Subject: Washing drone for our branches

We clean façades, glazing and solar arrays, mostly with rope teams and lifts. We want a remote-controlled multirotor with a pressure-washing lance, fed by our pump on the ground, so that nobody has to hang off the building. We would fly and repair the fleet ourselves, and would take about 100 a year.

At the top of the hose we have 15 l/min at 53 bar, and the pump's relief valve opens at 80 bar. Our hoses end in 1/4 inch quick sockets, and our nozzles have a G1/4 female thread. At our full height, 30 m of filled hose weighs 3.3 kg, which the aircraft must lift. The jet must leave at least 350 mm ahead of the nearest blade. The pilot needs a picture of the wall and the distance to it.

We need 12 minutes of washing per charge with the whole hose hanging. Our chargers take 44.4 V packs, and we have planned for 2.5 kW in hover without the hose. Take-off mass, hose included, must stay under 25 kg, or we need another permit. If one motor or one battery fails, the aircraft must still come down under control.

It works in its own spray, so please design for IP54. Pilots are not always gentle: a flat landing at 1.5 m/s must do no damage. Stowed, it has to fit a van rack 1,700 mm long, 650 mm wide and 850 mm high. Our workshops must be able to replace a damaged rotor arm or landing leg with hand tools.

We can justify about €14,000 for each aircraft, without batteries.

**Design reasoning**

**What the hose and the jet ask**

The water sets the first loads. 15 l/min is 0.25 kg/s, and 53 bar drives it out at about 103 m/s, so the recoil is roughly 25 N. The hose hangs with 33 N. I open with a mass budget of 15.5 kg without hose, but the pieces as drawn add up to about 17.8 kg, still to be weighed. I therefore calculate with 17.8 kg, or 21.1 kg with the hose. To hold against the jet the aircraft leans 25/207, about 7°.

**Eight rotors in four places**

Four large rotors would be cheapest, but with one stopped a quadcopter cannot hold its attitude. Eight rotors can. Spread round a flat ring, eight 711 mm propellers with 73 mm between tips need a ring 2,050 mm across. The front discs would then reach 1,300 mm ahead of the centre, and with 350 mm more for the jet and the body behind, the aircraft outgrows the 1,700 mm rack. I stack them in pairs, four pods with two motors each. The front discs end at x = 736 and the closest tips, at the rear, still clear by 73 mm.

The 28 inch propeller follows from the 2.5 kW. Hover power goes inversely with diameter, so a 22 inch one would want about 3.2 kW. I expect 7 A per controller, which is 8 × 7 × 44.4 = 2.49 kW.

The motors turn at 2,350 rpm in hover and 3,270 at their 24 A limit. Thrust goes with the square, so full thrust is 1.94 times 17.8 kg, about 34.5 kg. Hover takes 12 A × 0.095 = 1.14 N m per motor. Under the whole hose that becomes 1.35 N m, exactly the continuous rating, so motor temperature needs a test. With one motor dead, its pod can give 4.3 kg. The opposite pod matches it and the other two rise to about 6.3 kg each, within their 8.6.

**Arms that fold past each other**

Arms that unplug would put eight high-current connectors in the spray, so the arms fold and keep their wires. Beside the body, the folded front and rear tubes cross in plan. I set the front arms at z 472 and the rear ones at 576, and the 35 mm tubes pass.

For the structure I take 115 N per pod, a third above full thrust. At 402 mm that is 46 N m at the joint. The 30 × 35 × 2 tube sees only some 20 MPa, so stiffness decides. In carbon an arm with its pod should ring at about 54 Hz. Aluminium of the same section would bring that to 41 Hz, next to the 39 Hz at which the rotors turn in hover. The tubes are bought in carbon, cut and drilled.

Each arm ends in a milled root sleeve that turns on a 6 mm stainless pin and butts on a milled yoke. A brass thumb screw, finished to 3 N m with a key, draws the joint shut. A sprung plunger is the second lock, and also holds the arm folded. The yokes span between two 1.5 mm aluminium side plates. A rear pod's 115 N acts 295 mm from the yoke's screws, which stand 33 mm apart, so each must pass about 1 kN. I don't leave that to friction: 7 mm hollow dowels round the screws sit in holes reamed through plate and yoke together, and load the plate to 113 MPa over the 1.3 mm that they reach into it.

**Water to the nozzle**

The lance lies at y = 0, in the gap between the front discs. It could carry the water itself, but its 26 mm bore would hold 440 g. A stainless liner, 8 × 0.5 mm, holds about 40 g, and at 80 bar its wall bears 60 MPa. It bends 6° down behind the nozzle, inside a printed coupling.

Held only by the clamps under the body, the 28 × 1 aluminium tube would give 1.6 N/mm at the nozzle's tip. A brace from the front yoke to a collar at x = 610 raises that to about 6 N/mm, if the brace itself is stiff. A metal-printed lattice would do it in one piece, but the price aim speaks for four laser-cut lattices welded to a foot and a milled collar. Slots in the foot let the collar settle on the lance by 2 mm either way.

At the rear clamp, two printed shells grip the hose. Their bell mouth leads it round the first 45° on a 36 mm radius, above the 35 mm it may bend to; the rest of its turn down is free and has to be tested. Its weight stays off the thread.

**Landing gear**

Carbon skids and legs, 20 × 1.5 mm, act as the spring. I size them for 2 m/s, where I estimate 650 MPa in the skids. With 375 mm³ of section modulus and 211 mm from cap to tee, that is about 1.15 kN at each skid end. At the arm tubes' 120 GPa this would bend each end up by 8 mm, but the tees stand only 4.5 mm off the ground and strike first. Larger skid caps must lift them clear before release; they aren't in the model yet. The 2.3 kN per side acts 144 mm outside the plate, and two 10 mm bars 40 mm apart take it across the body, as about 8 kN of pull in the lower one.

**Power, wires and spray**

Two 44.4 V, 11 Ah packs lie side by side and slide out at the rear. They sit back, centred at x = -87, to balance the lance. Under the whole hose the aircraft draws about 72 A, so 80 % of 22 Ah lasts just under 15 minutes. If one pack fails, the other must carry those 72 A alone. That is 90 % of its 80 A fuse, so the fuse's curve in a warm bay must show that it lasts the descent, or fuse, plug and leads must grow. The power board feeds each controller through its own fuse. The leads run inside the arms, with slack at the hinge. The controllers sit on aluminium cheeks in the rotors' wash. A camera and a 12 m rangefinder look through a window in the nose.

Dome and belly lap behind the side plates on foam. Felt over the belly's drain lets the body breathe.

At 100 a year, large injection moulds for the body don't pay, so dome and belly are vacuum-formed ASA, and the battery cover is sintered nylon. The pod fairings are different: one shape serves eight places, 800 a year, and earns a mould.

**Building and mending it**

Yokes, bars and battery tray go between the side plates first, then the decks with radio and boards, and the sensors. Landing gear and bench-built arms follow, then belly and dome, brace, and the lance from below. Batteries and propellers come last.

To change an arm, the workshop takes off the dome, cuts the cable ties, unplugs its leads, undoes the thumb screw, pulls the clip and the pin, and presses the plunger to free the sleeve. A landing gear comes off with two M6 screws, once its antenna is unscrewed and, on the right, the stowed hose is untied. Its legs are bonded into their sockets, so a broken leg is replaced with its socket.

**Against the brief**

- Jet ahead of the blades: met, 405 mm.
- Water: 80 bar is met in the liner by calculation, 60 MPa against the 205 MPa or so at which annealed 316 yields; its brazed ends and the flow at 53 bar are to be tested. The G1/4 and 1/4 inch connections are met.
- Hose of 3.3 kg: to be tested, with the motors at their continuous rating.
- Picture and distance: camera and rangefinder are fitted, but how well they see through a wet window is to be tested.
- 12 minutes: 15 estimated, to be tested. Hover power: 2.49 kW estimated, with no real margin, to be tested.
- 44.4 V packs: met.
- Under 25 kg: 21.1 kg estimated, to be weighed.
- One motor or one battery lost: thrust is enough on paper, and current too if the remaining pack's fuse holds, but a lost motor is not covered until the arms are stiffened and a motor has held full thrust on the bench for a whole descent, at 24 × 0.095 = 2.3 N m against the continuous 1.35. Both losses are to be tested in flight.
- IP54: missed at the motors, which are IP45 and let in fine dust; a type rated IP54 that also gives 1.35 N m continuously must replace them before release. The rest is to be tested. The corners where two seals meet rely on a dab of silicone.
- Landing at 1.5 m/s: not shown. The skid ends would bend 6 mm, so the tees strike the ground; with larger caps it is to be tested. On a single skid end I trust only 1 m/s, and anything harder than that calls for an inspection.
- Van rack: met, about 1,490 × 550 × 740 mm with arms and blades folded.
- Arm and leg replaced with hand tools: met.
- €14,000: not costed; every piece but the batteries must be priced before release. The formed shells, the cut and welded brace and the shared fairing mould serve it.

Some weaknesses I accept, but the first and the last must be mended before release. At full thrust the rotors reach the arms' 54 Hz, so the first aircraft must be run through it. A motor left alone in its pod may have to hold that speed all the way down, so tube and root must be stiffened until they ring about midway between it and the 2 × 39 = 78 Hz at which the blades pass the arm in hover. What this, the new motors and the larger skid caps add in mass must be saved elsewhere: hover power goes with mass to the power of 1.5, so 100 g cost 21 W, and only 14 W are left of the 2.5 kW. Plates and yokes are a reamed set, so a bent plate costs more than a plate. A motor's screws are reached only with its saddle off the arm. The lance has no breakaway, so a knock against a wall goes into the brace and the front yoke. That yoke carries both front arms, so the brace must be made to give way first, yet stay held clear of the blades on either side, and that has to be tried against a wall. None of these changes is in the model yet: it still has the 54 Hz arms, the IP45 motors, the small skid caps and a brace that isn't made to give way first, and the mass to make up for them has not been saved.

design.py (build123d, millimetres) builds the pieces and their assembly, and ends with product, the parts list, where each made piece names the folder of its shop programs. Its other words: bodies: what moves as one, the first standing still; joins: how the copies of a body hold; joints: a tree, each at 0 in the pose drawn; stops: copies that meet at the end of a range; followers: pushed along until they touch; springs: their two ends; order: each copy with the way it comes from, and how far; show: about six seconds of the product at work; carries: the load of its use; yearly: how many are made in a year; spec: the ratings, loads, sizes and flows of such a product; drives: what moves each axis; tools: tool points with their payload; balances: it walks, flies, swims or balances; harnesses: wires and cables with their ends, holds and runs, cut to length; tolerances: datums, sizes and fits that matter, by piece. Part 1 of 4:

FILE: design.py
"""Facade-washing multirotor: eight rotors in four coaxial pods on folding arms, and a braced water lance."""

import math
from functools import cache

from build123d import *


# ---------------------------------------------------------------- body (x along the lance, y to the left)
HALF_W = 75  # outer faces of the side plates
PLATE_T = 1.5
INNER = HALF_W - PLATE_T
PLATE_REAR, PLATE_FRONT, PLATE_LOW, PLATE_TOP = -146, 156, 327, 599
PLATE_OUTLINE = [(PLATE_REAR, PLATE_LOW), (104, PLATE_LOW), (PLATE_FRONT, 353), (PLATE_FRONT, 575), (68, PLATE_TOP), (PLATE_REAR, PLATE_TOP)]
NOTCH_X = 138.5  # the front arm roots leave through this notch
WALL, SHELL_WALL = 1.8, 1.5  # printed covers and formed shells
SHELL_Y, SHELL_DRAFT, SHELL_LAP, SHELL_EAR, TRIM_R = INNER - 0.8, 3, 10, 8, 9.5  # formed shells pass behind the side plates
SHELL_SEAL = (6, 1)  # foam between them
GASKET_FREE, GASKET_T = 3, 2  # foam on the yokes and round the cover, as cut and squeezed
NOSE_SEAL = [(192, 50), (182, 66), (168, HALF_W), (140, HALF_W), (140, 68), (162, 68), (174, 59), (181, 46)]  # half outlines in plan
TAIL_SEAL = [(-184, 30), (-182, 56), (-173, 73), (-116, 73), (-116, 68), (-166, 68), (-172, 58), (-175, 30)]
COVER_SEAL = [(-160, 72), (-148, 72), (-148, 67), (-155, 67)]
SEAM = 0.2
SMALL_PAD, SMALL_PADS = (60, 28), [(-52, 543), (117, 543)]
LARGE_PAD, LARGE_PAD_AT = (64, 66), (104, 397)
PAD_T = 2

# Dome: its profile at the side plates and at the crown, and how far each section has risen between the two
DOME_EDGE = [(-177, 591), (-148, 607), (-90, 611), (-20, 612), (50, 609), (110, 597), (151, 583), (161, 562), (161, 525), (161, 470)]
DOME_CROWN = [(-187, 589), (-153, 631), (-90, 663), (-20, 679), (55, 684), (118, 665), (162, 626), (186, 579), (196, 528), (196, 470)]
DOME_RISE = [(75, -0.25), (69, 0.29), (61, 0.56), (47, 0.8), (25, 0.95), (0, 1)]
DOME_SCREWS = [(-51, 593), (66, 593), (149, 570)]
GNSS_AT, GNSS_D, GNSS_H = (-13, 0, 683), 28, 56
BUTTON_AT, BUTTON_LEAN = (-91, 0, 664.5), 19  # arming button
PANEL_GASKET = (1, 0.8)  # rubber under receiver and button, as cut and squeezed
WINDOW_X, WINDOW_Z, WINDOW, WINDOW_T, WINDOW_LAP = 190, 524, (72, 30), 2, 3
BELLY_Z, CHIN_X, CHIN_R, BELLY_R = 311, 184, 27, 13
DRAIN_X, DRAIN = -122, (34, 9)
FILTER_W, FILTER_T = 82, 3  # felt over the drain and round the standoffs
BELLY_SCREWS = [(-138, 333), (60, 333), (147, 385)]

# Battery cover: (z, x of the back, half width of the back, half width at the rim)
COVER_RIM, COVER_FLAT = PLATE_REAR - GASKET_T, -163
GASKET_W, LIP_AT, LIP_W, COVER_TONGUE = 5, FILTER_W / 2 + 8, 12, 22
LIP_RISE, LIP_SLOPE = 3, 15  # the lips' lead-in
COVER_ROWS = [(311, -158, 58, 64), (322, -166, 70, 75), (377, -196, 70, 75), (488, -199, 66, 75), (552, -167, 71, 75)]
BULGE_Z, BULGE_W = (401, 490), 107
BULGE_PLAN = [(-184, BULGE_W), (-208, 76)]
BLISTER_PLAN = [(PLATE_REAR, BULGE_W), (-128, BULGE_W), (-70, HALF_W + 3)]
BLISTER_SCREWS = [(-132, 460), (-115, 480)]
LATCH_X, LATCH_Z = -132, (364, 528)
LATCH_HOLES, LATCH_REACH, LATCH_PIVOT, BAIL_PIVOT = (-8, -22), 17, (0, 0, 6.2), (-5, 0, 4.6)  # toggle latch 50 x 18
CATCH_HOLES = [(7, -5), (7, 5)]

# Cross bars, decks and battery bay
BAR, BAR_HOLE_Y, BAR_THREAD = 8, 45, 12
LEG_MID = 3
LEG_BAR, LEG_SCREW = 10, 6  # two stouter bars and their M6 screws tie the leg brackets together
LEG_BARS = [(LEG_MID - 5, 343), (LEG_MID - 5, 383)]
FLOOR_BARS = [(-92, 342), LEG_BARS[0], (96, 342)]
POWER_BARS = [(-66, 491), (4, 491), (75, 491)]
TOP_BARS = [(-67, 565), (77, 565)]
DECK_T = 2
FLOOR_WINDOWS, FLOOR_RAIL = [(-12, 54), (70, 92)], (26, 42)  # the floor deck keeps a rail between these y for each row of standoffs
FLOOR_Z = FLOOR_BARS[0][1] - BAR / 2 - DECK_T
POWER_Z = POWER_BARS[0][1] + BAR / 2
AVIONICS_Z = TOP_BARS[0][1] + BAR / 2
TRAY_X, TRAY_Z, TRAY_H, TRAY_T, TRAY_R = (-138, 68), LEG_BARS[1][1] + LEG_BAR / 2, 62, 1.5, 2
TRAY_SCREWS = [(-49, 440), (58, 440)]
PACK, PACK_X = (206, 68, 91), -87  # 12S 11 Ah, set back to balance the lance
PACK_Y, MAT_T = PACK[1] / 2, 1.5
STRAP_X, STRAP_W, STRAP_T = -118, 20, 1
PACK_PAD, PACK_PAD_FREE, PACK_PAD_T, PACK_PAD_Z = (34, 24), 6, 4.4, (407, 437)  # foam on the stop and in the cover takes packs 2 longer or shorter
GUIDE_X, GUIDE_H, GUIDE_T, GUIDE_RAMP = (-104, 14), 14, 3, 14  # rails keep the packs off the tray's nuts
PACK_REAR, STOP_X = PACK_X - PACK[0] / 2, PACK_X + PACK[0] / 2 + PACK_PAD_T
STOP_SCREWS = [(STOP_X + 12, -40), (STOP_X + 12, 40)]
PDB_X, PDB_W, PDB_T, SPACER_H = (-88, 36), 116, 2, 5
PDB_HOLES = [(x, s * BAR_HOLE_Y) for x, _ in POWER_BARS[:2] for s in (-1, 1)]
PDB_Z = POWER_Z + DECK_T + SPACER_H
FC, FC_X, FC_T, BUFFER = (72, 60), 36, 1.6, (8, 10)
FC_HOLES = [(x, y) for x in (-31, 31) for y in (-25, 25)]
INERTIA_Z, INERTIA_T = AVIONICS_Z + DECK_T + BUFFER[1], 1.5  # with this plate, 75 g ride on the gel buffers: 26 Hz upright, 15 sideways
FC_Z = INERTIA_Z + INERTIA_T + SPACER_H
RADIO, RADIO_X = (62, 44, 16), -48
RADIO_HOLES = [(-24, -16), (24, 16)]
COAX_HOLE, COAX_D = (RADIO_X, 378), 1.8
PACK_PLUG_Y, PACK_PLUG_PITCH, FRONT_PLUG_Y, REAR_PLUG_X, REAR_PLUG_Y = 20, 12.5, (14, 33), -38, (28, 47)
PACK_PLUG_X, PACK_SOCKET = -76, (25, 12)  # AS150: its pins, and from there its length and height
FRONT_TIE_X, REAR_TIE_X, REAR_TIE_Y, FLOOR_TIE_X, FLOOR_TIE_Y = 88, -80, (16, 32), 62, 8
ARM_BUNDLE, BUNG_T, BUNG_Z = 7.3, 10, 5.5  # the leads of one speed controller, and the bung that grips two such in an arm's root
BRACKET_X, BRACKET_FOOT, BRACKET_H, BRACKET_W = 154, 26, 48, 76
BRACKET_SCREWS = [(170, -28), (170, 28)]
SENSOR_Y, SENSOR, SENSOR_HOLES = 18, (28, 28, 16), [(-10, 10), (10, -10)]

# ---------------------------------------------------------------- arms: rotor axis x, y, height, angle from the long axis
FRONT = (380, 440, 472, 59)
REAR = (423, 392, 576, 52)
ARM_L = 402  # joint face to rotor axis
ARM_W, ARM_H, ARM_R, ARM_WALL = 30, 35, 7, 2  # carbon: with its pod an arm rings at 54 Hz; the rotors turn at 39 in hover, and reach that only for seconds at full thrust
ARM_DRAIN_X, ARM_DRAIN_D, ARM_PLUG_T = 60, 3, 5  # from the joint face
FOLD = 118  # the arms then lie along the body
YOKE_H, YOKE_BACK, ROOT_W = 44, 121, 36
YOKE_SCREW_X, YOKE_SCREW_Z = 128, 16.5
DOWEL, DOWEL_FIT, DOWEL_SEAT = (7, 5.3, 5), 0.01, 3.7  # hollow dowels round these screws carry the rotors' lift into the side plates
YOKE_POCKET, YOKE_POCKET_R, YOKE_WALL, LOCK_WALL, YOKE_THREAD, BRACE_THREAD = (118, 38), 9, 8, 13, 16, 13
YOKE_SLOT, YOKE_WEB, BRACE_RIB = (138, 22, 160), 4, 12  # hollows between its end screws (width, height, to x) and between the threads in its face
YOKE_BAY = (150, 48)  # its back is cut away to this x and half width
WIRE_BORE, WIRE_WAY = 24, ((-14, 12), (-18.5, 18.5))  # in sleeve and yoke
ROOT_SEAL_T, ROOT_SEAL_PROUD, ROOT_SEAL_WINDOW = 6, 2, (10, 21)  # foam in the wire way's mouth, which the sleeve squeezes
CUTTER_R = 5.5  # inside corners
HINGE_Y, KNUCKLE_R, CLEVIS, PIN_D, BUSH = 26, 7, 26, 6, (8, 10)
LUG_H, CLEVIS_R = CLEVIS - 0.2, 2.7
SLEEVE_L, FLANGE_T, SOCKET_WALL, BOND = 38, 10, 2.1, 0.1
SLEEVE_RIVET_X = 24
FORK_Y, LUG_ROOM = ARM_W / 2 + BOND + SOCKET_WALL, (ROOT_W / 2 - 9, 4)  # the fork's floor, and room for the lug's root: from y, to x
# A sprung plunger in the lug snaps into the sleeve's ear when the arm is open, and when it is folded
PLUNGER_R, PLUNGER_ANGLE, LOBE_R = 8, 86, 4.5
PLUNGER_BORE, PLUNGER_D, PLUNGER_L, PLUNGER_BITE, PLUNGER_TRAVEL, PLUNGER_HOLE = 5, 4.9, 16, 4, 4.6, 5.2
STUD, STUD_AT, STUD_SLOT = (2.5, 16), 3.5, 3  # the thumb presses it down by this stud
SPRING_D, SPRING_WIRE, SPRING_COILS, SPRING_FREE, SPRING_L = 4.6, 0.5, 9, 16, 12  # 3.5 N, and 7.6 N pressed
EAR_R, PLUNGER_Z = PLUNGER_R + LOBE_R, CLEVIS / 2 + PLUNGER_BITE - PLUNGER_L
TONGUE_L, TONGUE_T, TONGUE_ANGLE, LOCK_AT = 41, 5, REAR[3], 29
KNOB_D, KNOB_H, KNOB_KEY, WASHER_T = 19, 10, (5, 4), 0.5  # a key tightens the knob to 3 N m, 2.5 kN
# The lock screw is captive: undone, its thread lies in a recess between the yoke's insert and two turns of thread in the tongue
LOCK_THREAD, TONGUE_THREAD, LOCK_RECESS, LOCK_INSERT = 7.5, 2, (12.5, 5), (8, 11, 9.5)
KNOB_SHANK, LOCK_TRAVEL = WASHER_T + TONGUE_T + LOCK_RECESS[1] + LOCK_THREAD, TONGUE_T - TONGUE_THREAD + LOCK_RECESS[1]

# Pods (x outward along the arm, from the rotor axis)
POD_L, POD_H, SADDLE_W, CHEEK_T = 60, 56, 78, 1.5
SADDLE_T, LIP_T, LIP_L, LIP_LOW, RAIL_W, RAIL_L = 3.5, 4.5, 12, 2, 6, 10
ARM_BOLT_X, ARM_BOLT_Z = 21, 7
CRUSH_D, CRUSH_WALL, CRUSH_L = 6, 0.8, ARM_W - 0.1  # sleeves round these bolts
END_RIB, SIDE_RIB, CAP_BOSS, SADDLE_POCKET_R = 3, 2.5, (9, 8), 3.5  # round the pocket for the motor screws
GUTTER_W, GUTTER_Y, GUTTER_T = 48, 20, 1.5  # lead what drains from the motor out over the cheeks
CHEEK_SCREW_X, POD_SCREW_Z = 17, 21.5
FAIRING_WALL, FAIRING_FILLET = 1.5, 1  # moulded walls and their inside corners
DRAFT, SHUT_OFF = 1, 3  # of cored holes, and of edges at which cavity and core shut on each other
FAIRING = [(-POD_L / 2 - SEAM, 42, 27.5, 6), (-128, 18.5, 20.5, 5)]  # x, half width, half height, bevel
FAIRING_SCREWS, WELL_FLOOR, WELL_FILLET = (-106, -48), 1.6, 0.5
CAP = [(POD_L / 2, 42, 27.5, 6), (62, 41.5, 27, 6), (98, 15, 26.5, 4)]
CAP_SEAT, CAP_TUNNEL = 34, [(POD_L / 2, 3.3), (60, 3.7), (63, 4.2), (97, 4.8)]  # under the screw's head; x and radius
CAP_DRAIN = (14, 4)  # y and width of a notch in its lower rim
LEAD_HOLE_X, LEAD_HOLE_D = -74, 20
ESC, ESC_HOLES = (58, 32, 15), (-24, 24)
MOTOR_D, MOTOR_H, MOTOR_BANDS = 88, 37, (8, 27)
MOTOR_PCD, MOTOR_PILOT, MOTOR_LEADS, LEAD_BOOT = 30, 16, (36, -14), 2.5
SHAFT_D, BEARING, BEARING_Z = 12, (21, 5), (4, 22)  # 6801
CIRCLIP, CIRCLIP_GROOVE = (15, 1), (11.5, 1.1)  # DIN 471 12 x 1 behind the base's bearing holds the bell against the propeller's pull
CIRCLIP_Z = BEARING_Z[0] - CIRCLIP[1]
PROP_D, PROP_PITCH, HUB_D, HUB_H, PROP_PCD, PROP_PILOT = 711, 234, 36, 11, 20, 10  # 28 x 9.2 inch
BLADE_PIVOT, BLADE_ROOT, BLADE_BOLT, BLADE_FOLD = 21, (20, 6), 4, 90  # the blades fold for transport
BLADE = [(BLADE_PIVOT, 15, 4.8), (31, 18, 4.8), (40, 25, 4.8), (55, 40, 5.2), (85, 58, 5.5), (115, 65, 5), (160, 62, 4.5), (215, 53, 3.6), (270, 42, 2.8), (320, 31, 2), (345, 22, 1.5), (PROP_D / 2, 9, 1)]  # radius, chord, thickness
PROP_PLATE = (30, 3)

# ---------------------------------------------------------------- landing gear
TUBE_D, TUBE_WALL = 20, 1.5  # carbon: a landing at 2 m/s bends the skids to 650 MPa, and they spring back
SKID_Y, SKID_L, CAP_D, CAP_L, CAP_BORE = 219, 558, 35, 50, 43
SKID_Z, CAP_GRIP = CAP_D / 2, TUBE_D - 1
SPLAY, LEG_PITCH = 17.5, 52
LEG_FROM, LEG_TO, SOCKET_MOUTH = 13, 372, 337  # along the leg from the skid's axis
LEG_ENDS = (LEG_FROM + 0.5, LEG_TO - 0.5)  # clear of both sockets' floors
LEG_PINS, SKID_PINS, PIN_HOLE = (27, 361), (-LEG_PITCH / 2, LEG_PITCH / 2), 4.1
SOCKET_T, SOCKET_BORE, SOCKET_THREAD = 28, TUBE_D + 0.25, 32
BLOCK_T = LEG_PITCH - SOCKET_T
SOCKET_BOLTS, SOCKET_FIT = [(85, 355), (85, 376)], 5.1  # y, z; the bolts' plain shanks fit closely
SOCKET_Z, BRACKET_SEAT, BRACKET_COUNTERBORE = (334, 395), 14, 11  # the leg screws' heads sit outboard of these bolts
SOCKET_POCKET, SOCKET_POCKET_Z = (23, 12, 19), (365.5, 386.5)  # lighten it from the side plate's face; the bolts clamp solid ribs between them
BRACKET_WINDOW = ((78, 100), (359.5, 371.5))  # y and z; the sockets close it
TEE_D, TEE_L, TEE_H = 26, 42, 36
WHIP_AT, WHIP_DROOP, WHIP_L, WHIP_STUD, WHIP_THREAD = (LEG_MID + 6, 106, 346), 25, 184, 7, 9

# ---------------------------------------------------------------- lance
LANCE_Z, LANCE_D, LANCE_WALL, LANCE_X = 270, 28, 1, (-8, 820)
BUTT_D, BUTT_X = 35, (LANCE_X[0], 148)
BUTT_WALL = (BUTT_D - LANCE_D) / 2 - 2 * BOND
CLAMPS, CLAMP_T, CLAMP_W, CLAMP_H, CLAMP_GAP, CLAMP_BOLT_Y = (-77, 4, 70, 136), 16, 52, 22, 1, 21.5
CLAMP_EAR, CLAMP_THREAD = 8, 9
MOUNT_X, MOUNT_W, MOUNT_T = (-112, 184), 60, 4
MOUNT_Z = LANCE_Z + CLAMP_H
STANDOFFS = [(-82 + 62 * k, y) for k in range(4) for y in (-34, 34)]
STANDOFF_L, STANDOFF_HOLE = FLOOR_Z - MOUNT_Z - MOUNT_T, 7.5
KNEE_X, DROOP = 907, 6  # the nozzle turns down here
LINER_D, LINER_WALL, LINER_X, LINER_R, LINER_OUT = 8, 0.5, -21, 60, 52  # its wall bears 60 MPa at 80 bar
SPACERS_X, SPACER_T, SPACER_MOUTH = (4, 260, 520, 780), 6, 6  # rubber discs that centre the liner
INLET_X, INLET_L, INLET_AF, INLET_THREAD, INLET_CONE = -31, 19, 18, 12, 10.4  # the hose screws on here, behind the lance tube
# The rear clamp closes two shells on the hose; their bell mouth keeps its bend above 35 mm, and they cover its union
GRIP_X, GRIP_BORE, GRIP_L, GRIP_WALL, GRIP_COLLAR, BELL_R, BELL_ANGLE = (-104, BUTT_X[0] - 0.5), 9.4, 19, 2.5, 2, 36, 45
COUPLING_REAR = [(-121, 17.5), (-94, 17.5), (-91, 16.5), (-82, 17), (-64, 21), (-26, 24.5), (-19, 24.5), (-19, 23), (-8, 23)]  # from the knee, radius
COUPLING_FRONT = [(-16, 24.3), (0, 24.5), (30, 22.5), (46, 18), (61, 17.5)]
COUPLING_SCREWS = [(-102, 17.8), (-102, -17.8), (0, 11), (40, -15), (40, 7)]  # from the knee, height
COUPLING_SEAT, COUPLING_EARS, NOZZLE_X = 10, (22, 46), 102
NECK, NECK_WALL = (57, NOZZLE_X - 0.8), 3  # stops short, so that the nozzle seats on its seal
PEG_X, PEG_D = LANCE_X[1] - 15, 8  # pegs key the coupling to the tube
OUTLET_X, OUTLET_D, OUTLET_HEAD, OUTLET_THREAD = 36, 12, (21.5, 3), 12
HEXAGON_X, HEXAGON_AF, HEXAGON_T = 48, 22, 5  # on the outlet; takes the jet's recoil and the nozzle's tightening torque
G14, G14_PITCH, SEAL_T = 13.16, 1.337, 2  # G1/4 thread, ISO 228
NOZZLE_L, NOZZLE_D = 133, 48
HOSE_TIES = (15, 20)  # the points of its path at which the hose is tied to the skid
HOSE_D, HOSE_BORE, UNION_L, FERRULE_L = 10, 6, 26, 18
HOSE_PATH = [(-112, 0, 267), (-150, 3, 248), (-205, 28, 203), (-229, 78, 152), (-211, 138, 97), (-155, 186, 56), (-80, 222, 37), (-21, 236, 33), (26, 237, 33), (70, 226, 34),
             (158, 157, 30), (222, 56, 24), (263, -25, 22), (259, -100, 24), (222, -164, 28), (165, -211, 33), (114, -227, 40), (25, -235, 43), (-60, -235, 40), (-136, -224, 36), (-192, -209, 31), (-255, -191, 24)]
HOSE_END_WAY = (-1, 0.25, -0.2)
COLLAR_X, COLLAR_L, COLLAR_W, COLLAR_Z = 610, 22, 51, (245, 303)
FOOT_T, FOOT_W, FOOT_SCREWS = 4, 60, [(y, z) for y in (-24, 24) for z in (-4, 13)]
FOOT_PLAY = 2  # slots let the collar settle on the lance, up or down
TRUSS_W, TRUSS_Z, STRUT, BAYS = 32, (467, 494), 3.5, 7  # at the foot
TRUSS_T, LACING_LAND = 3, 8  # four laser-cut lattices, TIG-welded to foot and collar in a jig
COLLAR_SEAT, COLLAR_FORK, COLLAR_BOLT_Y, COLLAR_THREAD = LANCE_D + 0.2, COLLAR_W - 2 * STRUT, 17.5, 11  # a cap between the collar's cheeks clamps the lance

# Screws: pitch, clearance hole; heads as (diameter, height, key)
PITCH = {3: 0.5, 4: 0.7, 5: 0.8, 6: 1}
CLEAR = {3: 3.4, 4: 4.5, 5: 5.5, 6: 6.6}
CAP_HEAD = {3: (5.5, 3, 2.5), 4: (7, 4, 3), 5: (8.5, 5, 4), 6: (10, 6, 5)}
BUTTON_HEAD = {3: (5.7, 1.65, 2), 4: (7.6, 2.2, 2.5), 5: (9.5, 2.75, 3)}
LOCK_NUT = {3: (5.5, 2.4, 4), 4: (7, 3.2, 5), 5: (8, 4.7, 6.2)}
INSERT_D, INSERT_L, TAPPING_PILOT = 4, 4, 2.3
RIVET_HOLE, RIVET_HEAD, RIVET_THREAD = 5, (8, 0.8), (-4.5, -8.2)  # blind rivet nut M3
BLIND_RIVET_D, BLIND_RIVET_GRIP, CLINCH_HOLE = 3.2, SOCKET_WALL + BOND + ARM_WALL, 4.2

YOKE_SCREWS = [(way * YOKE_SCREW_X, arm[2] + s * YOKE_SCREW_Z) for way, arm in ((1, FRONT), (-1, REAR)) for s in (-1, 1)]
CROSS_BARS = [bar for bar in FLOOR_BARS if bar not in LEG_BARS] + POWER_BARS + TOP_BARS
LATCH_SCREWS = [(LATCH_X - x, z) for z in LATCH_Z for x in LATCH_HOLES]

UP, DOWN, AHEAD, ASTERN, LEFT, RIGHT = (0, 0, 1), (0, 0, -1), (1, 0, 0), (-1, 0, 0), (0, 1, 0), (0, -1, 0)
ABOVE, BELOW = (Align.CENTER, Align.CENTER, Align.MIN), (Align.CENTER, Align.CENTER, Align.MAX)


# ================================================================ features
def at(point, way=UP):
    """A place whose z axis points along way."""
    return Plane(Vector(point), z_dir=Vector(way)).location


def polar(length, angle):
    return Vector(length * math.cos(math.radians(angle)), length * math.sin(math.radians(angle)))


def bore(d, depth, places):
    with Locations(*places):
        Cylinder(d / 2, depth, align=BELOW, mode=Mode.SUBTRACT)


def drilled(d, depth, places):
    """Blind holes that end in a 118 degree point."""
    bore(d, depth, places)
    with Locations(*[p * Pos(0, 0, -depth) for p in places]):
        Cone(0, d / 2, 0.3 * d, align=BELOW, mode=Mode.SUBTRACT)


def tapped(m, depth, places):
    """Blind threads, drilled three pitches deeper."""
    drilled(m - PITCH[m], depth + 3 * PITCH[m], places)
    bore(m, depth, places)


def boss(d, length, places):
    with Locations(*places):
        Cylinder(d / 2, length, align=BELOW)


def block(x, y, z, mode=Mode.ADD):
    """A box between two values on each axis."""
    with Locations((sum(x) / 2, sum(y) / 2, sum(z) / 2)):
        Box(abs(x[1] - x[0]), abs(y[1] - y[0]), abs(z[1] - z[0]), mode=mode)


def outline(points, mode=Mode.ADD):
    """A polygon through the points, whichever way round they run."""
    points = [tuple(p)[:2] for p in points]
    area = sum(a[0] * b[1] - b[0] * a[1] for a, b in zip(points, points[1:] + points[:1]))
    return Polygon(*(points if area > 0 else points[::-1]), align=None, mode=mode)


def both_sides(points):
    """Half an outline on +y, completed by its mirror image."""
    points = [tuple(p)[:2] for p in points]
    return points + [(x, -y) for x, y in reversed(points)]


def holes(d, centres):
    with Locations(*centres):
        Circle(d / 2, mode=Mode.SUBTRACT)


def panel(x, y, r, mode=Mode.ADD):
    with Locations((sum(x) / 2, sum(y) / 2)):
        RectangleRounded(abs(x[1] - x[0]), abs(y[1] - y[0]), r, mode=mode)


def side_plane(y):
    """The plane at y with sketch axes x and z; it faces -y."""
    return Plane.XZ.offset(-y)


def turned(profile, plane=Plane.XY, mode=Mode.ADD):
    """Revolves (radius, height) points about the plane's normal."""
    with BuildSketch(Plane(plane.origin, x_dir=plane.x_dir, z_dir=-plane.y_dir), mode=Mode.PRIVATE) as half:
        outline(profile)
    revolve(half.sketch, Axis(plane.origin, plane.z_dir), mode=mode)


def nearest(shapes, point):
    return shapes.sort_by_distance(Vector(point))[0]


# ================================================================ body shells
def make_side_plate():
    """Its cut edges are broken 0.3 on both faces."""
    with BuildPart() as plate:
        with BuildSketch() as flat:
            outline(PLATE_OUTLINE)
            fillet(flat.vertices(), 1)
            panel((NOTCH_X, PLATE_FRONT + 10), (CHIN_Z, NOSE_Z), 1, Mode.SUBTRACT)
            holes(DOWEL[0], YOKE_SCREWS)
            holes(CLEAR[4], CROSS_BARS)
            holes(CLEAR[LEG_SCREW], LEG_BARS)
            holes(CLEAR[3], DOME_SCREWS + BELLY_SCREWS + TRAY_SCREWS + BLISTER_SCREWS)
            holes(CLINCH_HOLE, LATCH_SCREWS)
            holes(6, [COAX_HOLE])
        extrude(amount=PLATE_T)
    return plate.part


def make_pad(size):
    with BuildPart() as pad:
        with BuildSketch():
            RectangleRounded(*size, 2)
        extrude(amount=PAD_T)
    return pad.part


def make_small_pad():
    return make_pad(SMALL_PAD)


def make_large_pad():
    return make_pad(LARGE_PAD)


def side_draft(edges, wall):
    """Leans a formed shell's sides about each edge of the side plate that they follow."""
    for (x, z), (u, v) in zip(edges, edges[1:]):
        lean = Vector(v - z, 0, x - u).normalized() * math.tan(math.radians(SHELL_DRAFT))
        for s in (-1, 1):
            split(bisect_by=Plane((x, s * (SHELL_Y + 0.15 - wall), z), z_dir=lean + Vector(0, s, 0)), keep=Keep.BOTTOM)


def inside_plate(inset):
    """The side plate's outline, drawn in by inset and left open to the rear."""
    with BuildSketch(mode=Mode.PRIVATE) as inside:
        outline([(x if x > PLATE_REAR else -300, z) for x, z in PLATE_OUTLINE])
        offset(amount=-inset, kind=Kind.INTERSECTION)
    return inside.sketch


def trim_shell(ends, screws):
    """Routs a formed shell to a flat lap behind each side plate, with an ear and a hole for each rivet nut."""
    with BuildSketch(mode=Mode.PRIVATE) as waste:
        add(inside_plate(SHELL_LAP))
        holes(2 * SHELL_EAR, screws)
        outline(ends)
        offset(amount=-TRIM_R)
        offset(amount=TRIM_R)
    extrude(side_plane(0) * waste.sketch, 100, both=True, mode=Mode.SUBTRACT)
    block((-300, 300), (-SHELL_Y, SHELL_Y), (0, 900), Mode.INTERSECT)
    bore(RIVET_HOLE, 4, rivet_seats(screws))


def rivet_seats(screws):
    return [at((x, s * SHELL_Y, z), (0, s, 0)) for s in (-1, 1) for x, z in screws]


DOME_EDGES, BELLY_EDGES = PLATE_OUTLINE[2:], PLATE_OUTLINE[:4]
NOSE_Z, TAIL_Z, CHIN_Z = FRONT[2] + YOKE_H / 2 + GASKET_T, REAR[2] + YOKE_H / 2 + GASKET_T, FRONT[2] - YOKE_H / 2 - GASKET_T
DOME_ENDS = [(-300, TAIL_Z), (-YOKE_BACK + 5, TAIL_Z), (-YOKE_BACK + 45, TAIL_Z - 20), (0, NOSE_Z), (300, NOSE_Z), (300, 300), (-300, 300)]
BELLY_ENDS = [(PLATE_REAR, 280), (PLATE_REAR, CHIN_Z), (300, CHIN_Z), (300, 700), (-300, 700), (-300, 280)]
DOME_SEATS = {"GNSS receiver": (at(GNSS_AT), GNSS_D + 2, 12.4), "Arming button": (Pos(BUTTON_AT) * Rot(0, -BUTTON_LEAN, 0), 25, 16.5)}  # place, seat, hole


@cache
def dome_body(wall):
    """The dome as a solid, lofted across the body; with a wall, the room inside it."""
    grid = [[Vector(a[0] + rise * (b[0] - a[0]), y, a[1] + rise * (b[1] - a[1])) for a, b in zip(DOME_EDGE, DOME_CROWN)] for y, rise in [(-y, r) for y, r in DOME_RISE] + DOME_RISE[-2::-1]]

    def tangent(line, k):
        return sum(((b - a).normalized() for a, b in zip(line[max(k - 1, 0):k + 1], line[max(k, 1):k + 2])), Vector())

    sections = []
    for i, row in enumerate(grid):
        row = [p - tangent(row, k).cross(tangent([r[k] for r in grid], i)).normalized() * wall for k, p in enumerate(row)]
        if i in (0, len(grid) - 1):  # the end sections stay flat
            row = [p + (across := tangent([r[k] for r in grid], i)) * ((grid[i][k].Y - p.Y) / across.Y) for k, p in enumerate(row)]
        corner = Vector(DOME_EDGE[0][0] + wall, row[-1].Y, row[-1].Z - 10 - wall)
        arch = Edge.make_spline(row, parameters=[0, 5, 11, 18, 25, 32, 37, 41, 45, 51])
        sections.append(Wire([arch, Edge.make_line(row[-1], corner), Edge.make_line(corner, row[0])]))
    with BuildPart(mode=Mode.PRIVATE) as body:
        add(Solid.make_loft(sections))
        side_draft(DOME_EDGES, wall)
        split(bisect_by=Plane.YZ.offset(WINDOW_X - wall), keep=Keep.BOTTOM)  # flat for the window
        for place, d, _ in DOME_SEATS.values():
            turned([(0, 0), (d / 2 - wall / 4, 0), (d / 2 + 16 - wall / 4, -16), (0, -16)], Plane(place * Pos(0, 0, -wall)))
    return body.part


@cache
def make_dome():
    with BuildPart() as dome:
        add(dome_body(0))
        add(dome_body(SHELL_WALL), mode=Mode.SUBTRACT)
        trim_shell(DOME_ENDS, DOME_SCREWS)
        for place, _, hole in DOME_SEATS.values():
            bore(hole, 5, [place])
        with BuildSketch(Plane((WINDOW_X, 0, WINDOW_Z), x_dir=LEFT, z_dir=AHEAD)):
            RectangleRounded(WINDOW[0] - 2 * WINDOW_LAP, WINDOW[1] - 2 * WINDOW_LAP, 4)
        extrude(amount=-5, mode=Mode.SUBTRACT)
    return dome.part


def make_shell_seal(ends, screws):
    with BuildPart() as seal:
        with BuildSketch():
            outline(PLATE_OUTLINE)
            add(inside_plate(SHELL_SEAL[0]), mode=Mode.SUBTRACT)
            outline(ends, Mode.SUBTRACT)
            holes(RIVET_HEAD[0] + 0.5, screws)
        extrude(amount=SHELL_SEAL[1])
    return seal.part


def make_dome_seal():
    return make_shell_seal([(-300, 700), (-YOKE_BACK + 6, 700), (-YOKE_BACK + 6, NOSE_Z), *DOME_ENDS[4:]], DOME_SCREWS)


def make_belly_seal():
    return make_shell_seal(BELLY_ENDS, BELLY_SCREWS)


def make_yoke_seal(half):
    with BuildPart() as seal:
        with BuildSketch():
            outline(both_sides(half))
        extrude(amount=GASKET_FREE)
    return seal.part


def make_nose_seal():
    return make_yoke_seal(NOSE_SEAL)


def make_tail_seal():
    return make_yoke_seal(TAIL_SEAL)


def make_cover_seal():
    return make_yoke_seal(COVER_SEAL)


def make_filter_mat():
    """Lets the body breathe and drain, and keeps spray out of the belly's holes."""
    first, last = STANDOFFS[0][0], STANDOFFS[-1][0]
    with BuildPart() as mat:
        with BuildSketch():
            panel((PLATE_REAR + 2, last + 8), (-FILTER_W / 2, FILTER_W / 2), 4)
            panel((first - 8, last), (-26, 26), 6, Mode.SUBTRACT)
            holes(5.5, STANDOFFS)
        extrude(amount=FILTER_T)
    return mat.part


def make_window():
    with BuildPart() as window:
        with BuildSketch():
            RectangleRounded(*WINDOW, 6)
        extrude(amount=WINDOW_T)
    return window.part


def belly_body(wall):
    """The belly as a solid; with a wall, the room inside it."""
    with BuildPart(mode=Mode.PRIVATE) as body:
        block((PLATE_REAR - 100 - wall, CHIN_X - wall), (wall - INNER - 0.3, INNER + 0.3 - wall), (BELLY_Z + wall, CHIN_Z + 30 + wall))
        fillet(body.edges().filter_by(Axis.Z).group_by(Axis.X)[-1], CHIN_R - wall)
        fillet(body.edges().group_by(Axis.Z)[0].sort_by(Axis.X)[1:], BELLY_R - wall)
        side_draft(BELLY_EDGES, wall)
    return body.part


def make_belly():
    with BuildPart() as belly:
        add(belly_body(0))
        add(belly_body(SHELL_WALL), mode=Mode.SUBTRACT)
        trim_shell(BELLY_ENDS, BELLY_SCREWS)
        bore(STANDOFF_HOLE, SHELL_WALL, [at((x, y, BELLY_Z), DOWN) for x, y in STANDOFFS])
        with BuildSketch(Plane.XY.offset(BELLY_Z)):
            with Locations((DRAIN_X, 0)):
                SlotOverall(*DRAIN)
        extrude(amount=SHELL_WALL, mode=Mode.SUBTRACT)
    return belly.part


def cover_body(wall):
    """The faceted battery cover as a solid; with a wall, the room inside it."""
    rim = COVER_RIM + wall
    with BuildPart(mode=Mode.PRIVATE) as body:
        for k, (z, back, narrow, wide) in enumerate(COVER_ROWS):
            z += wall * ((k == 0) + 0.4 * (k == 1) - (k == len(COVER_ROWS) - 1))
            with BuildSketch(Plane.XY.offset(z)):
                outline(both_sides([(rim, wide - wall), (max(COVER_FLAT, back + 3) + wall / 2, wide - wall), (back + 1.1 * wall, narrow - 0.8 * wall)]))
        loft(ruled=True)
        with BuildSketch(Plane.XY.offset(BULGE_Z[0] + wall)):
            (x0, y0), (x1, y1) = BULGE_PLAN
            outline(both_sides([(rim, y0 - wall), (x0 + wall / 2, y0 - wall), (x1 + wall, y1 - wall / 3)]))
        extrude(amount=BULGE_Z[1] - BULGE_Z[0] - 2 * wall)
    return body.part


RIM_PLANE = Plane((COVER_RIM, 0, 0), x_dir=UP, z_dir=AHEAD)


def cover_rim():
    """The flange round the cover's opening; x is the aircraft's height."""
    (low, _, _, foot), (knee, *_), (high, *_) = COVER_ROWS[0], COVER_ROWS[1], COVER_ROWS[-1]
    with BuildSketch(mode=Mode.PRIVATE) as rim:
        outline(both_sides([(low, foot), (knee, HALF_W), (BULGE_Z[0], HALF_W), (BULGE_Z[0], BULGE_W), (BULGE_Z[1], BULGE_W), (BULGE_Z[1], HALF_W), (high, HALF_W)]))
        offset(rim.sketch, -GASKET_W, kind=Kind.INTERSECTION, mode=Mode.SUBTRACT)
    return rim.sketch


def make_battery_cover():
    tip, seat = 5 + LIP_RISE / math.tan(math.radians(LIP_SLOPE)), PACK_REAR - PACK_PAD_T
    pad_y, pad_z = ((middle - size / 2, middle + size / 2) for middle, size in zip((PACK_Y, PACK_PAD_Z[1]), PACK_PAD))
    with BuildPart() as cover:
        add(cover_body(0))
        add(cover_body(WALL), mode=Mode.SUBTRACT)
        extrude(RIM_PLANE * cover_rim(), WALL, dir=ASTERN)
        for s in (-1, 1):
            with BuildSketch(side_plane(s * LIP_AT)):  # lips rest on the belly's floor
                outline([(PLATE_REAR + x, BELLY_Z + SHELL_WALL + z) for x, z in ((-9, -0.5), (-3, -0.5), (-3, 0), (5, 0), (tip, LIP_RISE), (tip, LIP_RISE + WALL), (5, WALL), (-9, WALL))])
            extrude(amount=LIP_W / 2, both=True)
            block((BULGE_PLAN[1][0] + 1, seat), [s * y for y in pad_y], pad_z)  # a bridge for each pack's pad
            block((BULGE_PLAN[1][0] + WALL, seat - 2), (s * (pad_y[0] + 2), s * (pad_y[1] - 2)), pad_z, Mode.SUBTRACT)
            for z in LATCH_Z:  # tongues locate it between the side plates and back the catch plates
                with BuildSketch(Plane.XY.offset(z)):
                    outline([(x, s * y) for x, y in ((COVER_FLAT + 2, INNER + 1), (COVER_RIM, INNER + 1), (COVER_RIM, INNER - 0.5), (PLATE_REAR + 4, INNER - 0.5),
                                                     (PLATE_REAR + 6, INNER - 1.5), (PLATE_REAR + 6, INNER - 3), (COVER_RIM - 4, INNER - 5), (COVER_FLAT + 2, INNER - 5))])
                extrude(amount=COVER_TONGUE / 2, both=True)
                bore(INSERT_D, 8, [at((LATCH_X - LATCH_REACH - u, s * HALF_W, z + v), (0, s, 0)) for u, v in CATCH_HOLES])
    return cover.part


def make_cover_gasket():
    with BuildPart() as gasket:
        with BuildSketch():
            add(cover_rim())
            for s in (-1, 1):  # notches for the cover's lips and tongues
                panel((BELLY_Z + SHELL_WALL, BELLY_Z + 10), (s * LIP_AT - LIP_W / 2 - 1, s * LIP_AT + LIP_W / 2 + 1), 0.5, Mode.SUBTRACT)
                for z in LATCH_Z:
                    panel((z - COVER_TONGUE / 2 - 1, z + COVER_TONGUE / 2 + 1), (s * (INNER - 10), s * (INNER - 0.5)), 0.5, Mode.SUBTRACT)
        extrude(amount=GASKET_FREE)
    return gasket.part


def make_blister():
    """Fairs the cover's bulge into the side plate; the same piece serves both sides, turned over."""
    half, mid = (BULGE_Z[1] - BULGE_Z[0]) / 2, sum(BULGE_Z) / 2
    (x0, y0), (x1, y1), (x2, y2) = BLISTER_PLAN
    with BuildPart() as blister:
        with BuildSketch():
            outline([(x0, HALF_W), *BLISTER_PLAN, (x2, HALF_W)])
        extrude(amount=half, both=True)
        with BuildSketch():
            outline([(x0 + WALL, HALF_W), (x0 + WALL, y0 - WALL), (x1 - 0.5, y1 - WALL), (x2 - WALL, y2 - 1.2), (x2 - WALL, HALF_W)])
        extrude(amount=half - WALL, both=True, mode=Mode.SUBTRACT)
        for x, z in BLISTER_SCREWS:
            places = [at((x, HALF_W, s * (z - mid)), RIGHT) for s in (-1, 1)]
            boss(7, min(y1 - 1, y1 + (x - x1) * (y2 - y1) / (x2 - x1) - 1.9) - HALF_W, places)
            bore(TAPPING_PILOT, 10, places)
    return blister.part


# ================================================================ arms and pods
def root_place(arm):
    """The middle of the joint face on a yoke's +y side: x along the arm, the hinge on +y."""
    x, y, _, angle = arm
    return Pos(Vector(x, y) - polar(ARM_L, angle)) * Rot(0, 0, angle)


def tongue_point(along, out=0):
    """A point of the root sleeve's tongue, from the inner corner of the joint face."""
    return Vector(0, -ROOT_W / 2) + polar(along, -90 - TONGUE_ANGLE) + polar(out, -TONGUE_ANGLE)


def lock_place(out=0):
    return at(tongue_point(LOCK_AT, out), polar(1, -TONGUE_ANGLE))


def on(place, *point):
    """Where a point of a placed piece lies."""
    return (place * Pos(*point)).position


def yoke_face(arm):
    return on(root_place(arm), tongue_point(TONGUE_L + 2)).X


def yoke_pockets(arm):
    """Span in y, height, mouth and floor of each pocket in a yoke's back; metal stays round the threads."""
    lock, (wide, high) = on(root_place(arm), tongue_point(LOCK_AT)), YOKE_POCKET
    half, ledge, ribs, web = round(lock.Y - LOCK_INSERT[0]), round(lock.X - LOCK_WALL), round(lock.X - YOKE_WALL), round(yoke_face(arm) - YOKE_WEB)
    pockets = [((-wide / 2, wide / 2), high, YOKE_BACK, ledge), ((-YOKE_SLOT[0] / 2, YOKE_SLOT[0] / 2), YOKE_SLOT[1], YOKE_BACK, YOKE_SLOT[2])]
    if arm == REAR:
        return pockets + [((-half, half), high, ledge, web)]
    inner = FOOT_SCREWS[-1][0] - BRACE_RIB / 2
    spans = [(-half, -inner - BRACE_RIB), (-inner, inner), (inner + BRACE_RIB, half)]
    return pockets + [((-half, half), high, ledge, ribs)] + [(span, high, ribs, web) for span in spans]


def plunger_point(fold=0):
    """Where the plunger meets the sleeve's ear when the arm is folded so far."""
    return Vector(0, HINGE_Y) + polar(PLUNGER_R, PLUNGER_ANGLE - fold)


def knuckle_outline():
    """The round of the hinge, with the lobe for the plunger."""
    lean = math.degrees(math.acos((KNUCKLE_R - LOBE_R) / PLUNGER_R))
    with BuildSketch(mode=Mode.PRIVATE) as knuckle:
        Circle(KNUCKLE_R)
        with Locations((PLUNGER_R, 0)):
            Circle(LOBE_R)
        outline(both_sides([polar(KNUCKLE_R, lean), Vector(PLUNGER_R, 0) + polar(LOBE_R, lean)]))
    return Pos(0, HINGE_Y) * Rot(0, 0, PLUNGER_ANGLE) * knuckle.sketch


def yoke_end_screws():
    return [at((YOKE_SCREW_X, s * INNER, z), (0, s, 0)) for s in (-1, 1) for z in (-YOKE_SCREW_Z, YOKE_SCREW_Z)]


def wire_way_depth(arm):
    """How far the wire way runs from the joint face until it is wholly inside the pocket."""
    angle = math.radians(arm[3])
    return round((root_place(arm).position.Y + WIRE_WAY[0][1] * math.cos(angle) - YOKE_POCKET[0] / 2) / math.sin(angle)) + 2


def make_yoke(arm):
    root, half = root_place(arm), ROOT_W / 2
    shoulder = on(root, 0, half)
    heel = shoulder - polar((shoulder.Y - INNER) / math.sin(math.radians(arm[3])), arm[3])
    with BuildPart() as yoke:
        with BuildSketch():
            outline([(YOKE_BACK, 0), (YOKE_BACK, INNER), heel, shoulder, on(root, 0, -half + 4), on(root, tongue_point(4)), on(root, tongue_point(TONGUE_L + 2)), (yoke_face(arm), 0)])
            panel((100, YOKE_BAY[0]), (-YOKE_BAY[1], YOKE_BAY[1]), 16, Mode.SUBTRACT)
        extrude(amount=YOKE_H / 2, both=True)
        with BuildSketch(Plane(root)) as lug:
            back = -KNUCKLE_R - CUTTER_R
            outline([(back, 0), (0, 0), (0, half - 4), Vector(0, HINGE_Y) + polar(KNUCKLE_R, -36), (-KNUCKLE_R, HINGE_Y), (-KNUCKLE_R, half + CUTTER_R), (back, half)])
            fillet(nearest(lug.vertices(), (0, half - 4)), CUTTER_R)
            holes(2 * CUTTER_R, [(back, half + CUTTER_R)])
            add(knuckle_outline())
            folded, stop = Pos(0, HINGE_Y) * Rot(0, 0, FOLD), FORK_Y - HINGE_Y  # the folded sleeve stops on this horn
            outline([(0, HINGE_Y), on(folded, 0, -KNUCKLE_R + 0.5), on(folded, 4, stop), on(folded, 11, stop), plunger_point() + polar(LOBE_R, FOLD)])
        extrude(amount=LUG_H / 2, both=True)
        plunger = Pos(on(root, plunger_point()))
        bore(PLUNGER_BORE, LUG_H / 2 - PLUNGER_Z + SPRING_L, [plunger * Pos(0, 0, LUG_H / 2)])
        bore(STUD[0], LUG_H, [plunger])  # drain
        with BuildSketch(Plane(plunger * Plane.YZ.location)):
            with Locations((0, PLUNGER_Z + STUD_AT - PLUNGER_TRAVEL / 2)):
                SlotOverall(PLUNGER_TRAVEL + STUD[0], STUD_SLOT, rotation=90)
        extrude(amount=-2 * LOBE_R, mode=Mode.SUBTRACT)
        bore(2 * CUTTER_R, YOKE_H, [Pos(heel.X, INNER + CUTTER_R, YOKE_H / 2)])  # cutter relief
        bore(BUSH[0], YOKE_H, [root * Pos(0, HINGE_Y, YOKE_H / 2)])
        with BuildSketch(Plane(root * Plane.YZ.location).offset(1)):
            panel(*WIRE_WAY, CUTTER_R + 2)
        extrude(amount=-wire_way_depth(arm) - 1, mode=Mode.SUBTRACT)
        drilled(LOCK_RECESS[0], LOCK_RECESS[1] - 1.4, [root * lock_place()])
        bore(LOCK_INSERT[0], LOCK_WALL + 5, [root * lock_place()])
        mirror(about=Plane.XZ)
        for span, high, mouth, floor in yoke_pockets(arm):
            with BuildSketch(Plane.YZ.offset(mouth)):
                panel(span, (-high / 2, high / 2), YOKE_POCKET_R)
            extrude(amount=floor - mouth, mode=Mode.SUBTRACT)
        tapped(5, YOKE_THREAD, yoke_end_screws())
        drilled(DOWEL[0], DOWEL_SEAT + 0.5, yoke_end_screws())
    return yoke.part


def brace_screws():
    return [at((yoke_face(FRONT), y, z), AHEAD) for y, z in FOOT_SCREWS]


def make_front_yoke():
    with BuildPart() as yoke:
        add(make_yoke(FRONT))
        bore(4, BRACE_THREAD, brace_screws())
        bore(3, 4, [at((x, y, YOKE_H / 2)) for x, y in BRACKET_SCREWS])
    return yoke.part


def make_rear_yoke():
    return make_yoke(REAR)


def sleeve_rivets():
    return [at((SLEEVE_RIVET_X, 0, s * (ARM_H / 2 + BOND + SOCKET_WALL)), (0, 0, s)) for s in (-1, 1)]


def make_root_seal():
    with BuildPart() as seal:
        with BuildSketch():
            panel(*WIRE_WAY, CUTTER_R + 2)
            offset(amount=-0.05)
            RectangleRounded(*ROOT_SEAL_WINDOW, 4.5, mode=Mode.SUBTRACT)
        extrude(amount=ROOT_SEAL_T)
    return seal.part


def plunger_holes():
    return [Pos(plunger_point(fold)) * Pos(0, 0, YOKE_H / 2) for fold in (0, FOLD)]

def make_root_sleeve():
    half, grow = ROOT_W / 2, BOND + SOCKET_WALL
    with BuildPart() as sleeve:
        with BuildSketch() as plan:  # ears, flange and locking tongue
            with Locations((0, HINGE_Y)):
                Circle(EAR_R)
                outline([(0, 0), (20, 0), (20, 20), polar(20, PLUNGER_ANGLE)], Mode.INTERSECT)
            outline([Vector(0, HINGE_Y) + polar(KNUCKLE_R, 225), (-2.9, HINGE_Y - KNUCKLE_R), (0, HINGE_Y - KNUCKLE_R), (0, -half), tongue_point(TONGUE_L), tongue_point(TONGUE_L, TONGUE_T),
                     tongue_point(17, TONGUE_T), tongue_point(0, TONGUE_T + 3), (EAR_R, -half - 1), (EAR_R, HINGE_Y), (0, HINGE_Y)])
            fillet(nearest(plan.vertices(), (0, -half)), CUTTER_R)
            fillet(nearest(plan.vertices(), tongue_point(TONGUE_L, TONGUE_T)), 3)
            add(knuckle_outline())
        extrude(amount=YOKE_H / 2, both=True)
        block((-EAR_R, EAR_R), (FORK_Y, HINGE_Y + 20), (-CLEVIS / 2, CLEVIS / 2), Mode.SUBTRACT)
        with BuildSketch(Plane.YZ.offset(LUG_ROOM[1])):
            panel((LUG_ROOM[0], HINGE_Y), (-CLEVIS / 2, CLEVIS / 2), CLEVIS_R)
        extrude(amount=-20, mode=Mode.SUBTRACT)
        with BuildSketch(Plane.YZ.offset(FLANGE_T)):  # socket for the arm
            RectangleRounded(ARM_W + 2 * grow, ARM_H + 2 * grow, ARM_R)
        extrude(amount=SLEEVE_L - FLANGE_T)
        with BuildSketch(Plane.YZ.offset(FLANGE_T)):
            RectangleRounded(ARM_W + 2 * BOND, ARM_H + 2 * BOND, ARM_R + BOND)
        extrude(amount=SLEEVE_L - FLANGE_T, mode=Mode.SUBTRACT)
        chamfer(sleeve.faces().sort_by(Axis.X)[-1].inner_wires()[0].edges(), 0.5)
        bore(WIRE_BORE, FLANGE_T, [at((FLANGE_T, 0, 0), AHEAD)])
        bore(PIN_D, YOKE_H, [Pos(0, HINGE_Y, YOKE_H / 2)])
        bore(PLUNGER_HOLE, YOKE_H, plunger_holes())
        bore(6, TONGUE_T, [lock_place(TONGUE_T)])
        drilled(CLEAR[6], TONGUE_T - TONGUE_THREAD, [lock_place() * Rot(180, 0, 0)])
        bore(BLIND_RIVET_D + 0.1, 4, sleeve_rivets())
    return sleeve.part


ARM_X = (FLANGE_T - ARM_L, POD_L / 2)


def arm_holes():
    """Holes for rivets and rivet nuts in the arm's top and bottom, for bolts through its sides, and the way out for the leads."""
    rivets, nuts = ([at((x, 0, s * ARM_H / 2), (0, 0, s)) for x in row for s in (-1, 1)] for row in ([SLEEVE_RIVET_X - ARM_L], FAIRING_SCREWS))
    bolts = [at((x, ARM_W / 2, z), LEFT) for x in (-ARM_BOLT_X, ARM_BOLT_X) for z in (-ARM_BOLT_Z, ARM_BOLT_Z)]
    return rivets, nuts, bolts, [at((LEAD_HOLE_X, ARM_W / 2, 0), LEFT)]


def make_crush_sleeve():
    return make_round_tube(CRUSH_D, CRUSH_WALL, -CRUSH_L / 2, CRUSH_L / 2)


def make_arm_tube():
    rivets, nuts, bolts, leads = arm_holes()
    with BuildPart() as tube:
        with BuildSketch(Plane.YZ.offset(ARM_X[0])):
            RectangleRounded(ARM_W, ARM_H, ARM_R)
            RectangleRounded(ARM_W - 2 * ARM_WALL, ARM_H - 2 * ARM_WALL, ARM_R - ARM_WALL, mode=Mode.SUBTRACT)
        extrude(amount=ARM_X[1] - ARM_X[0])
        bore(BLIND_RIVET_D + 0.1, 3, rivets)
        bore(RIVET_HOLE, 3, nuts)
        bore(CRUSH_D + 2 * BOND, ARM_W, bolts)
        bore(LEAD_HOLE_D, ARM_W, leads)
        bore(ARM_DRAIN_D, 3, [at((ARM_DRAIN_X - ARM_L, 0, -ARM_H / 2), DOWN)])
    return tube.part


def make_arm_plug():
    """Shuts the arm's outer end."""
    with BuildPart() as plug:
        with BuildSketch():
            RectangleRounded(ARM_W, ARM_H, ARM_R)
            offset(amount=0.5 - ARM_WALL)
        extrude(amount=ARM_PLUG_T)
    return plug.part


def faceted(rows, wall=0, lean=0):
    """An eight-sided pod fairing through rows, its sides leaning in from the middle; with a wall, its room, open at the first row."""
    with BuildPart(mode=Mode.PRIVATE) as body:
        for k, (x, w, h, bevel) in enumerate(rows):
            if k == len(rows) - 1:
                back = wall / abs(x - rows[k - 1][0])
                x, w, h, bevel = (a + back * (b - a) for a, b in zip(rows[k], rows[k - 1]))
            w, h, bevel = w - 1.1 * wall, h - wall, bevel - 0.6 * wall
            top = w - lean * (h - bevel)
            with BuildSketch(Plane.YZ.offset(x)):
                quarter = [(w, 0)] * (lean > 0) + [(top, h - bevel), (top - bevel, h)]
                outline(dict.fromkeys(both_sides(quarter + [(-y, z) for y, z in reversed(quarter)])))
        loft(ruled=True)
    return body.part


def tapered(d, length, places, mode=Mode.ADD):
    """Bosses or cored holes that widen by the mould's draft from d, below these places."""
    with Locations(*places):
        Cone(d / 2 + length * LEAN, d / 2, length, align=BELOW, mode=mode)


LEAN, SHUT_LEAN = math.tan(math.radians(DRAFT)), math.tan(math.radians(SHUT_OFF))
FAIRING_SEATS = [at((x, 0, ARM_H / 2 + RIVET_HEAD[1]), DOWN) for x in FAIRING_SCREWS]
CAP_SEATS = [at((POD_L / 2 + CAP_SEAT, 0, s * POD_SCREW_Z), ASTERN) for s in (-1, 1)]


def fairing_body(wall):
    """Half a fairing as a solid; with a wall, the room inside it."""
    with BuildPart(mode=Mode.PRIVATE) as body:
        add(faceted(FAIRING, wall, SHUT_LEAN))
        split(bisect_by=Plane((FAIRING[-1][0] + wall, 0, 0), z_dir=(1, 0, -SHUT_LEAN)))
        split(bisect_by=Plane.XY.offset(SEAM))
        if wall:
            fillet(body.edges().filter_by(lambda e: e.center().Z > SEAM + wall and e.center().X < FAIRING[0][0] - wall), FAIRING_FILLET)
        tapered(6.4 + 1.4 * wall, 14, [p * Pos(0, 0, 0 if wall else -WELL_FLOOR) for p in FAIRING_SEATS], Mode.SUBTRACT)  # screw wells
        if wall:
            fillet([e for well in body.faces().sort_by(Axis.Z)[-1].inner_wires() for e in well.edges()], WELL_FILLET)
    return body.part


def make_fairing_half():
    with BuildPart() as fairing:
        add(fairing_body(0))
        add(fairing_body(FAIRING_WALL), mode=Mode.SUBTRACT)
        with BuildSketch(Plane.YZ.offset(FAIRING[-1][0])) as notch:
            w, h = ARM_W / 2 + 0.3, ARM_H / 2 + 0.3
            outline([(w + LEAN * h, 0), (w, h), (-w, h), (-w - LEAN * h, 0)])
            fillet(notch.vertices().group_by(Axis.Y)[-1], ARM_R)
        extrude(amount=6, mode=Mode.SUBTRACT)
        bore(CLEAR[3], WELL_FLOOR, FAIRING_SEATS)
    return fairing.part


def cap_body():
    with BuildPart(mode=Mode.PRIVATE) as body:
        add(faceted(CAP))
        tapered(5.8, CAP[-1][0] - CAP[0][0], CAP_SEATS, Mode.SUBTRACT)  # screw wells
    return body.part


def lead_notch(side=1):
    """In plan, the notch in the end cap's rim that a motor's lead boot fills."""
    with BuildSketch(mode=Mode.PRIVATE) as notch:
        outline([(x, side * MOTOR_LEADS[1] + y) for x, y in both_sides([(POD_L / 2, 7.5), (MOTOR_LEADS[0] + 4, 6.5)])])
        fillet(notch.vertices().group_by(Axis.X)[-1], 3)
    return notch.sketch


def cap_notches():
    """The notches in its upper (1) and lower (-1) rim, in plan: one for each motor's leads, and the drain."""
    y, wide = CAP_DRAIN
    with BuildSketch(mode=Mode.PRIVATE) as drain:
        outline([(POD_L / 2 + u, v - y) for u, v in both_sides([(0, wide / 2), (wide / 2, wide / 4)])])
        fillet(drain.vertices().group_by(Axis.X)[-1], FAIRING_FILLET)
    return [(1, lead_notch(1)), (-1, lead_notch(-1)), (-1, drain.sketch)]


def cap_room():
    """The room inside the end cap, between its two screw tunnels."""
    with BuildPart(mode=Mode.PRIVATE) as room:
        add(faceted(CAP, FAIRING_WALL))
        fillet(room.edges().filter_by(lambda e: e.center().X > CAP[0][0] + FAIRING_WALL), FAIRING_FILLET)
        for x, r in CAP_TUNNEL:
            with BuildSketch(Plane.YZ.offset(x)) as tunnel:
                outline([(e * r, z) for e, z in ((-1, POD_SCREW_Z - r), (1, POD_SCREW_Z - r), (1, CAP[-1][2] - 0.3), (-1, CAP[-1][2] - 0.3))])
                fillet(tunnel.vertices().group_by(Axis.Y)[0], r - 0.3)
        loft(ruled=True, mode=Mode.SUBTRACT)
        fillet(room.edges(Select.NEW).filter_by(lambda e: e.center().X > CAP[0][0] + FAIRING_WALL), FAIRING_FILLET)
        split(bisect_by=Plane.XY)
        mirror(about=Plane.XY)
    return room.part


def make_end_cap():
    with BuildPart() as cap:
        add(cap_body())
        add(cap_room(), mode=Mode.SUBTRACT)
        for s, notch in cap_notches():
            extrude(Pos(0, 0, s * POD_H / 2) * notch, 4, both=True, mode=Mode.SUBTRACT)
        tapered(3.2, CAP_SEAT, [p * Rot(180, 0, 0) for p in CAP_SEATS], Mode.SUBTRACT)
    return cap.part


def make_pod_cheek():
    with BuildPart() as cheek:
        with BuildSketch():
            RectangleRounded(POD_L, POD_H - 2 * GUTTER_T, 1.5)
            holes(CLEAR[3], [(x, z) for x in (-CHEEK_SCREW_X, CHEEK_SCREW_X) for z in (-POD_SCREW_Z, POD_SCREW_Z)] + [(x, 0) for x in ESC_HOLES])
        extrude(amount=CHEEK_T)
    return cheek.part


def circle_of(pcd, z=0, way=UP):
    return [at(polar(pcd / 2, 45 + 90 * k) + Vector(0, 0, z), way) for k in range(4)]


def make_motor_base():
    r, rim = MOTOR_D / 2, MOTOR_BANDS[0]
    seat, (low, high) = BEARING[0] / 2, BEARING_Z
    with BuildPart() as base:
        turned([(0, -2), (MOTOR_PILOT / 2 - 0.05, -2), (MOTOR_PILOT / 2 - 0.05, 0), (r - 1, 0), (r, 1), (r, rim), (r - 1.5, rim), (r - 1.5, 2), (19, 2), (19, 8), (13, 8), (13, high + BEARING[1]),
                (seat, high + BEARING[1]), (seat, high), (seat - 1, high), (seat - 1, low + BEARING[1]), (seat, low + BEARING[1]), (seat, 1), (0, 1)])
        bore(4, 7.5, circle_of(MOTOR_PCD, 0, DOWN))
        bore(8, 3, [at(polar(25, 30 + 60 * k), DOWN) for k in range(6)])  # drains
        with BuildSketch():  # lead boot
            add(lead_notch())
            offset(amount=-SEAM)
        extrude(amount=-LEAD_BOOT)
    return base.part


def make_motor_stator():
    with BuildPart() as stator:
        with BuildSketch(Plane.XY.offset(11)):
            Circle(31)  # wound laminations on an aluminium spider
            Circle(28, mode=Mode.SUBTRACT)
            with PolarLocations(35, 36):
                Rectangle(10, 3.8)
            with PolarLocations(22, 6):
                Rectangle(16, 3)
            Circle(15)
            holes(26, [(0, 0)])
        extrude(amount=13)
    return stator.part


def make_motor_bearing():
    with BuildPart() as bearing:
        Cylinder(BEARING[0] / 2, BEARING[1], align=ABOVE)
        Hole(SHAFT_D / 2)
    return bearing.part


def make_magnet_ring():
    low, high = MOTOR_BANDS[0] + 0.8, MOTOR_BANDS[1]
    with BuildPart() as ring:
        turned([(MOTOR_D / 2 - 1.5, low), (MOTOR_D / 2, low), (MOTOR_D / 2, high), (MOTOR_D / 2 - 1.5, high)])
        with BuildSketch(Plane.XY.offset(10.5)):
            with PolarLocations(41.7, 42):
                Rectangle(2, 4.6)
        extrude(amount=14)
    return ring.part
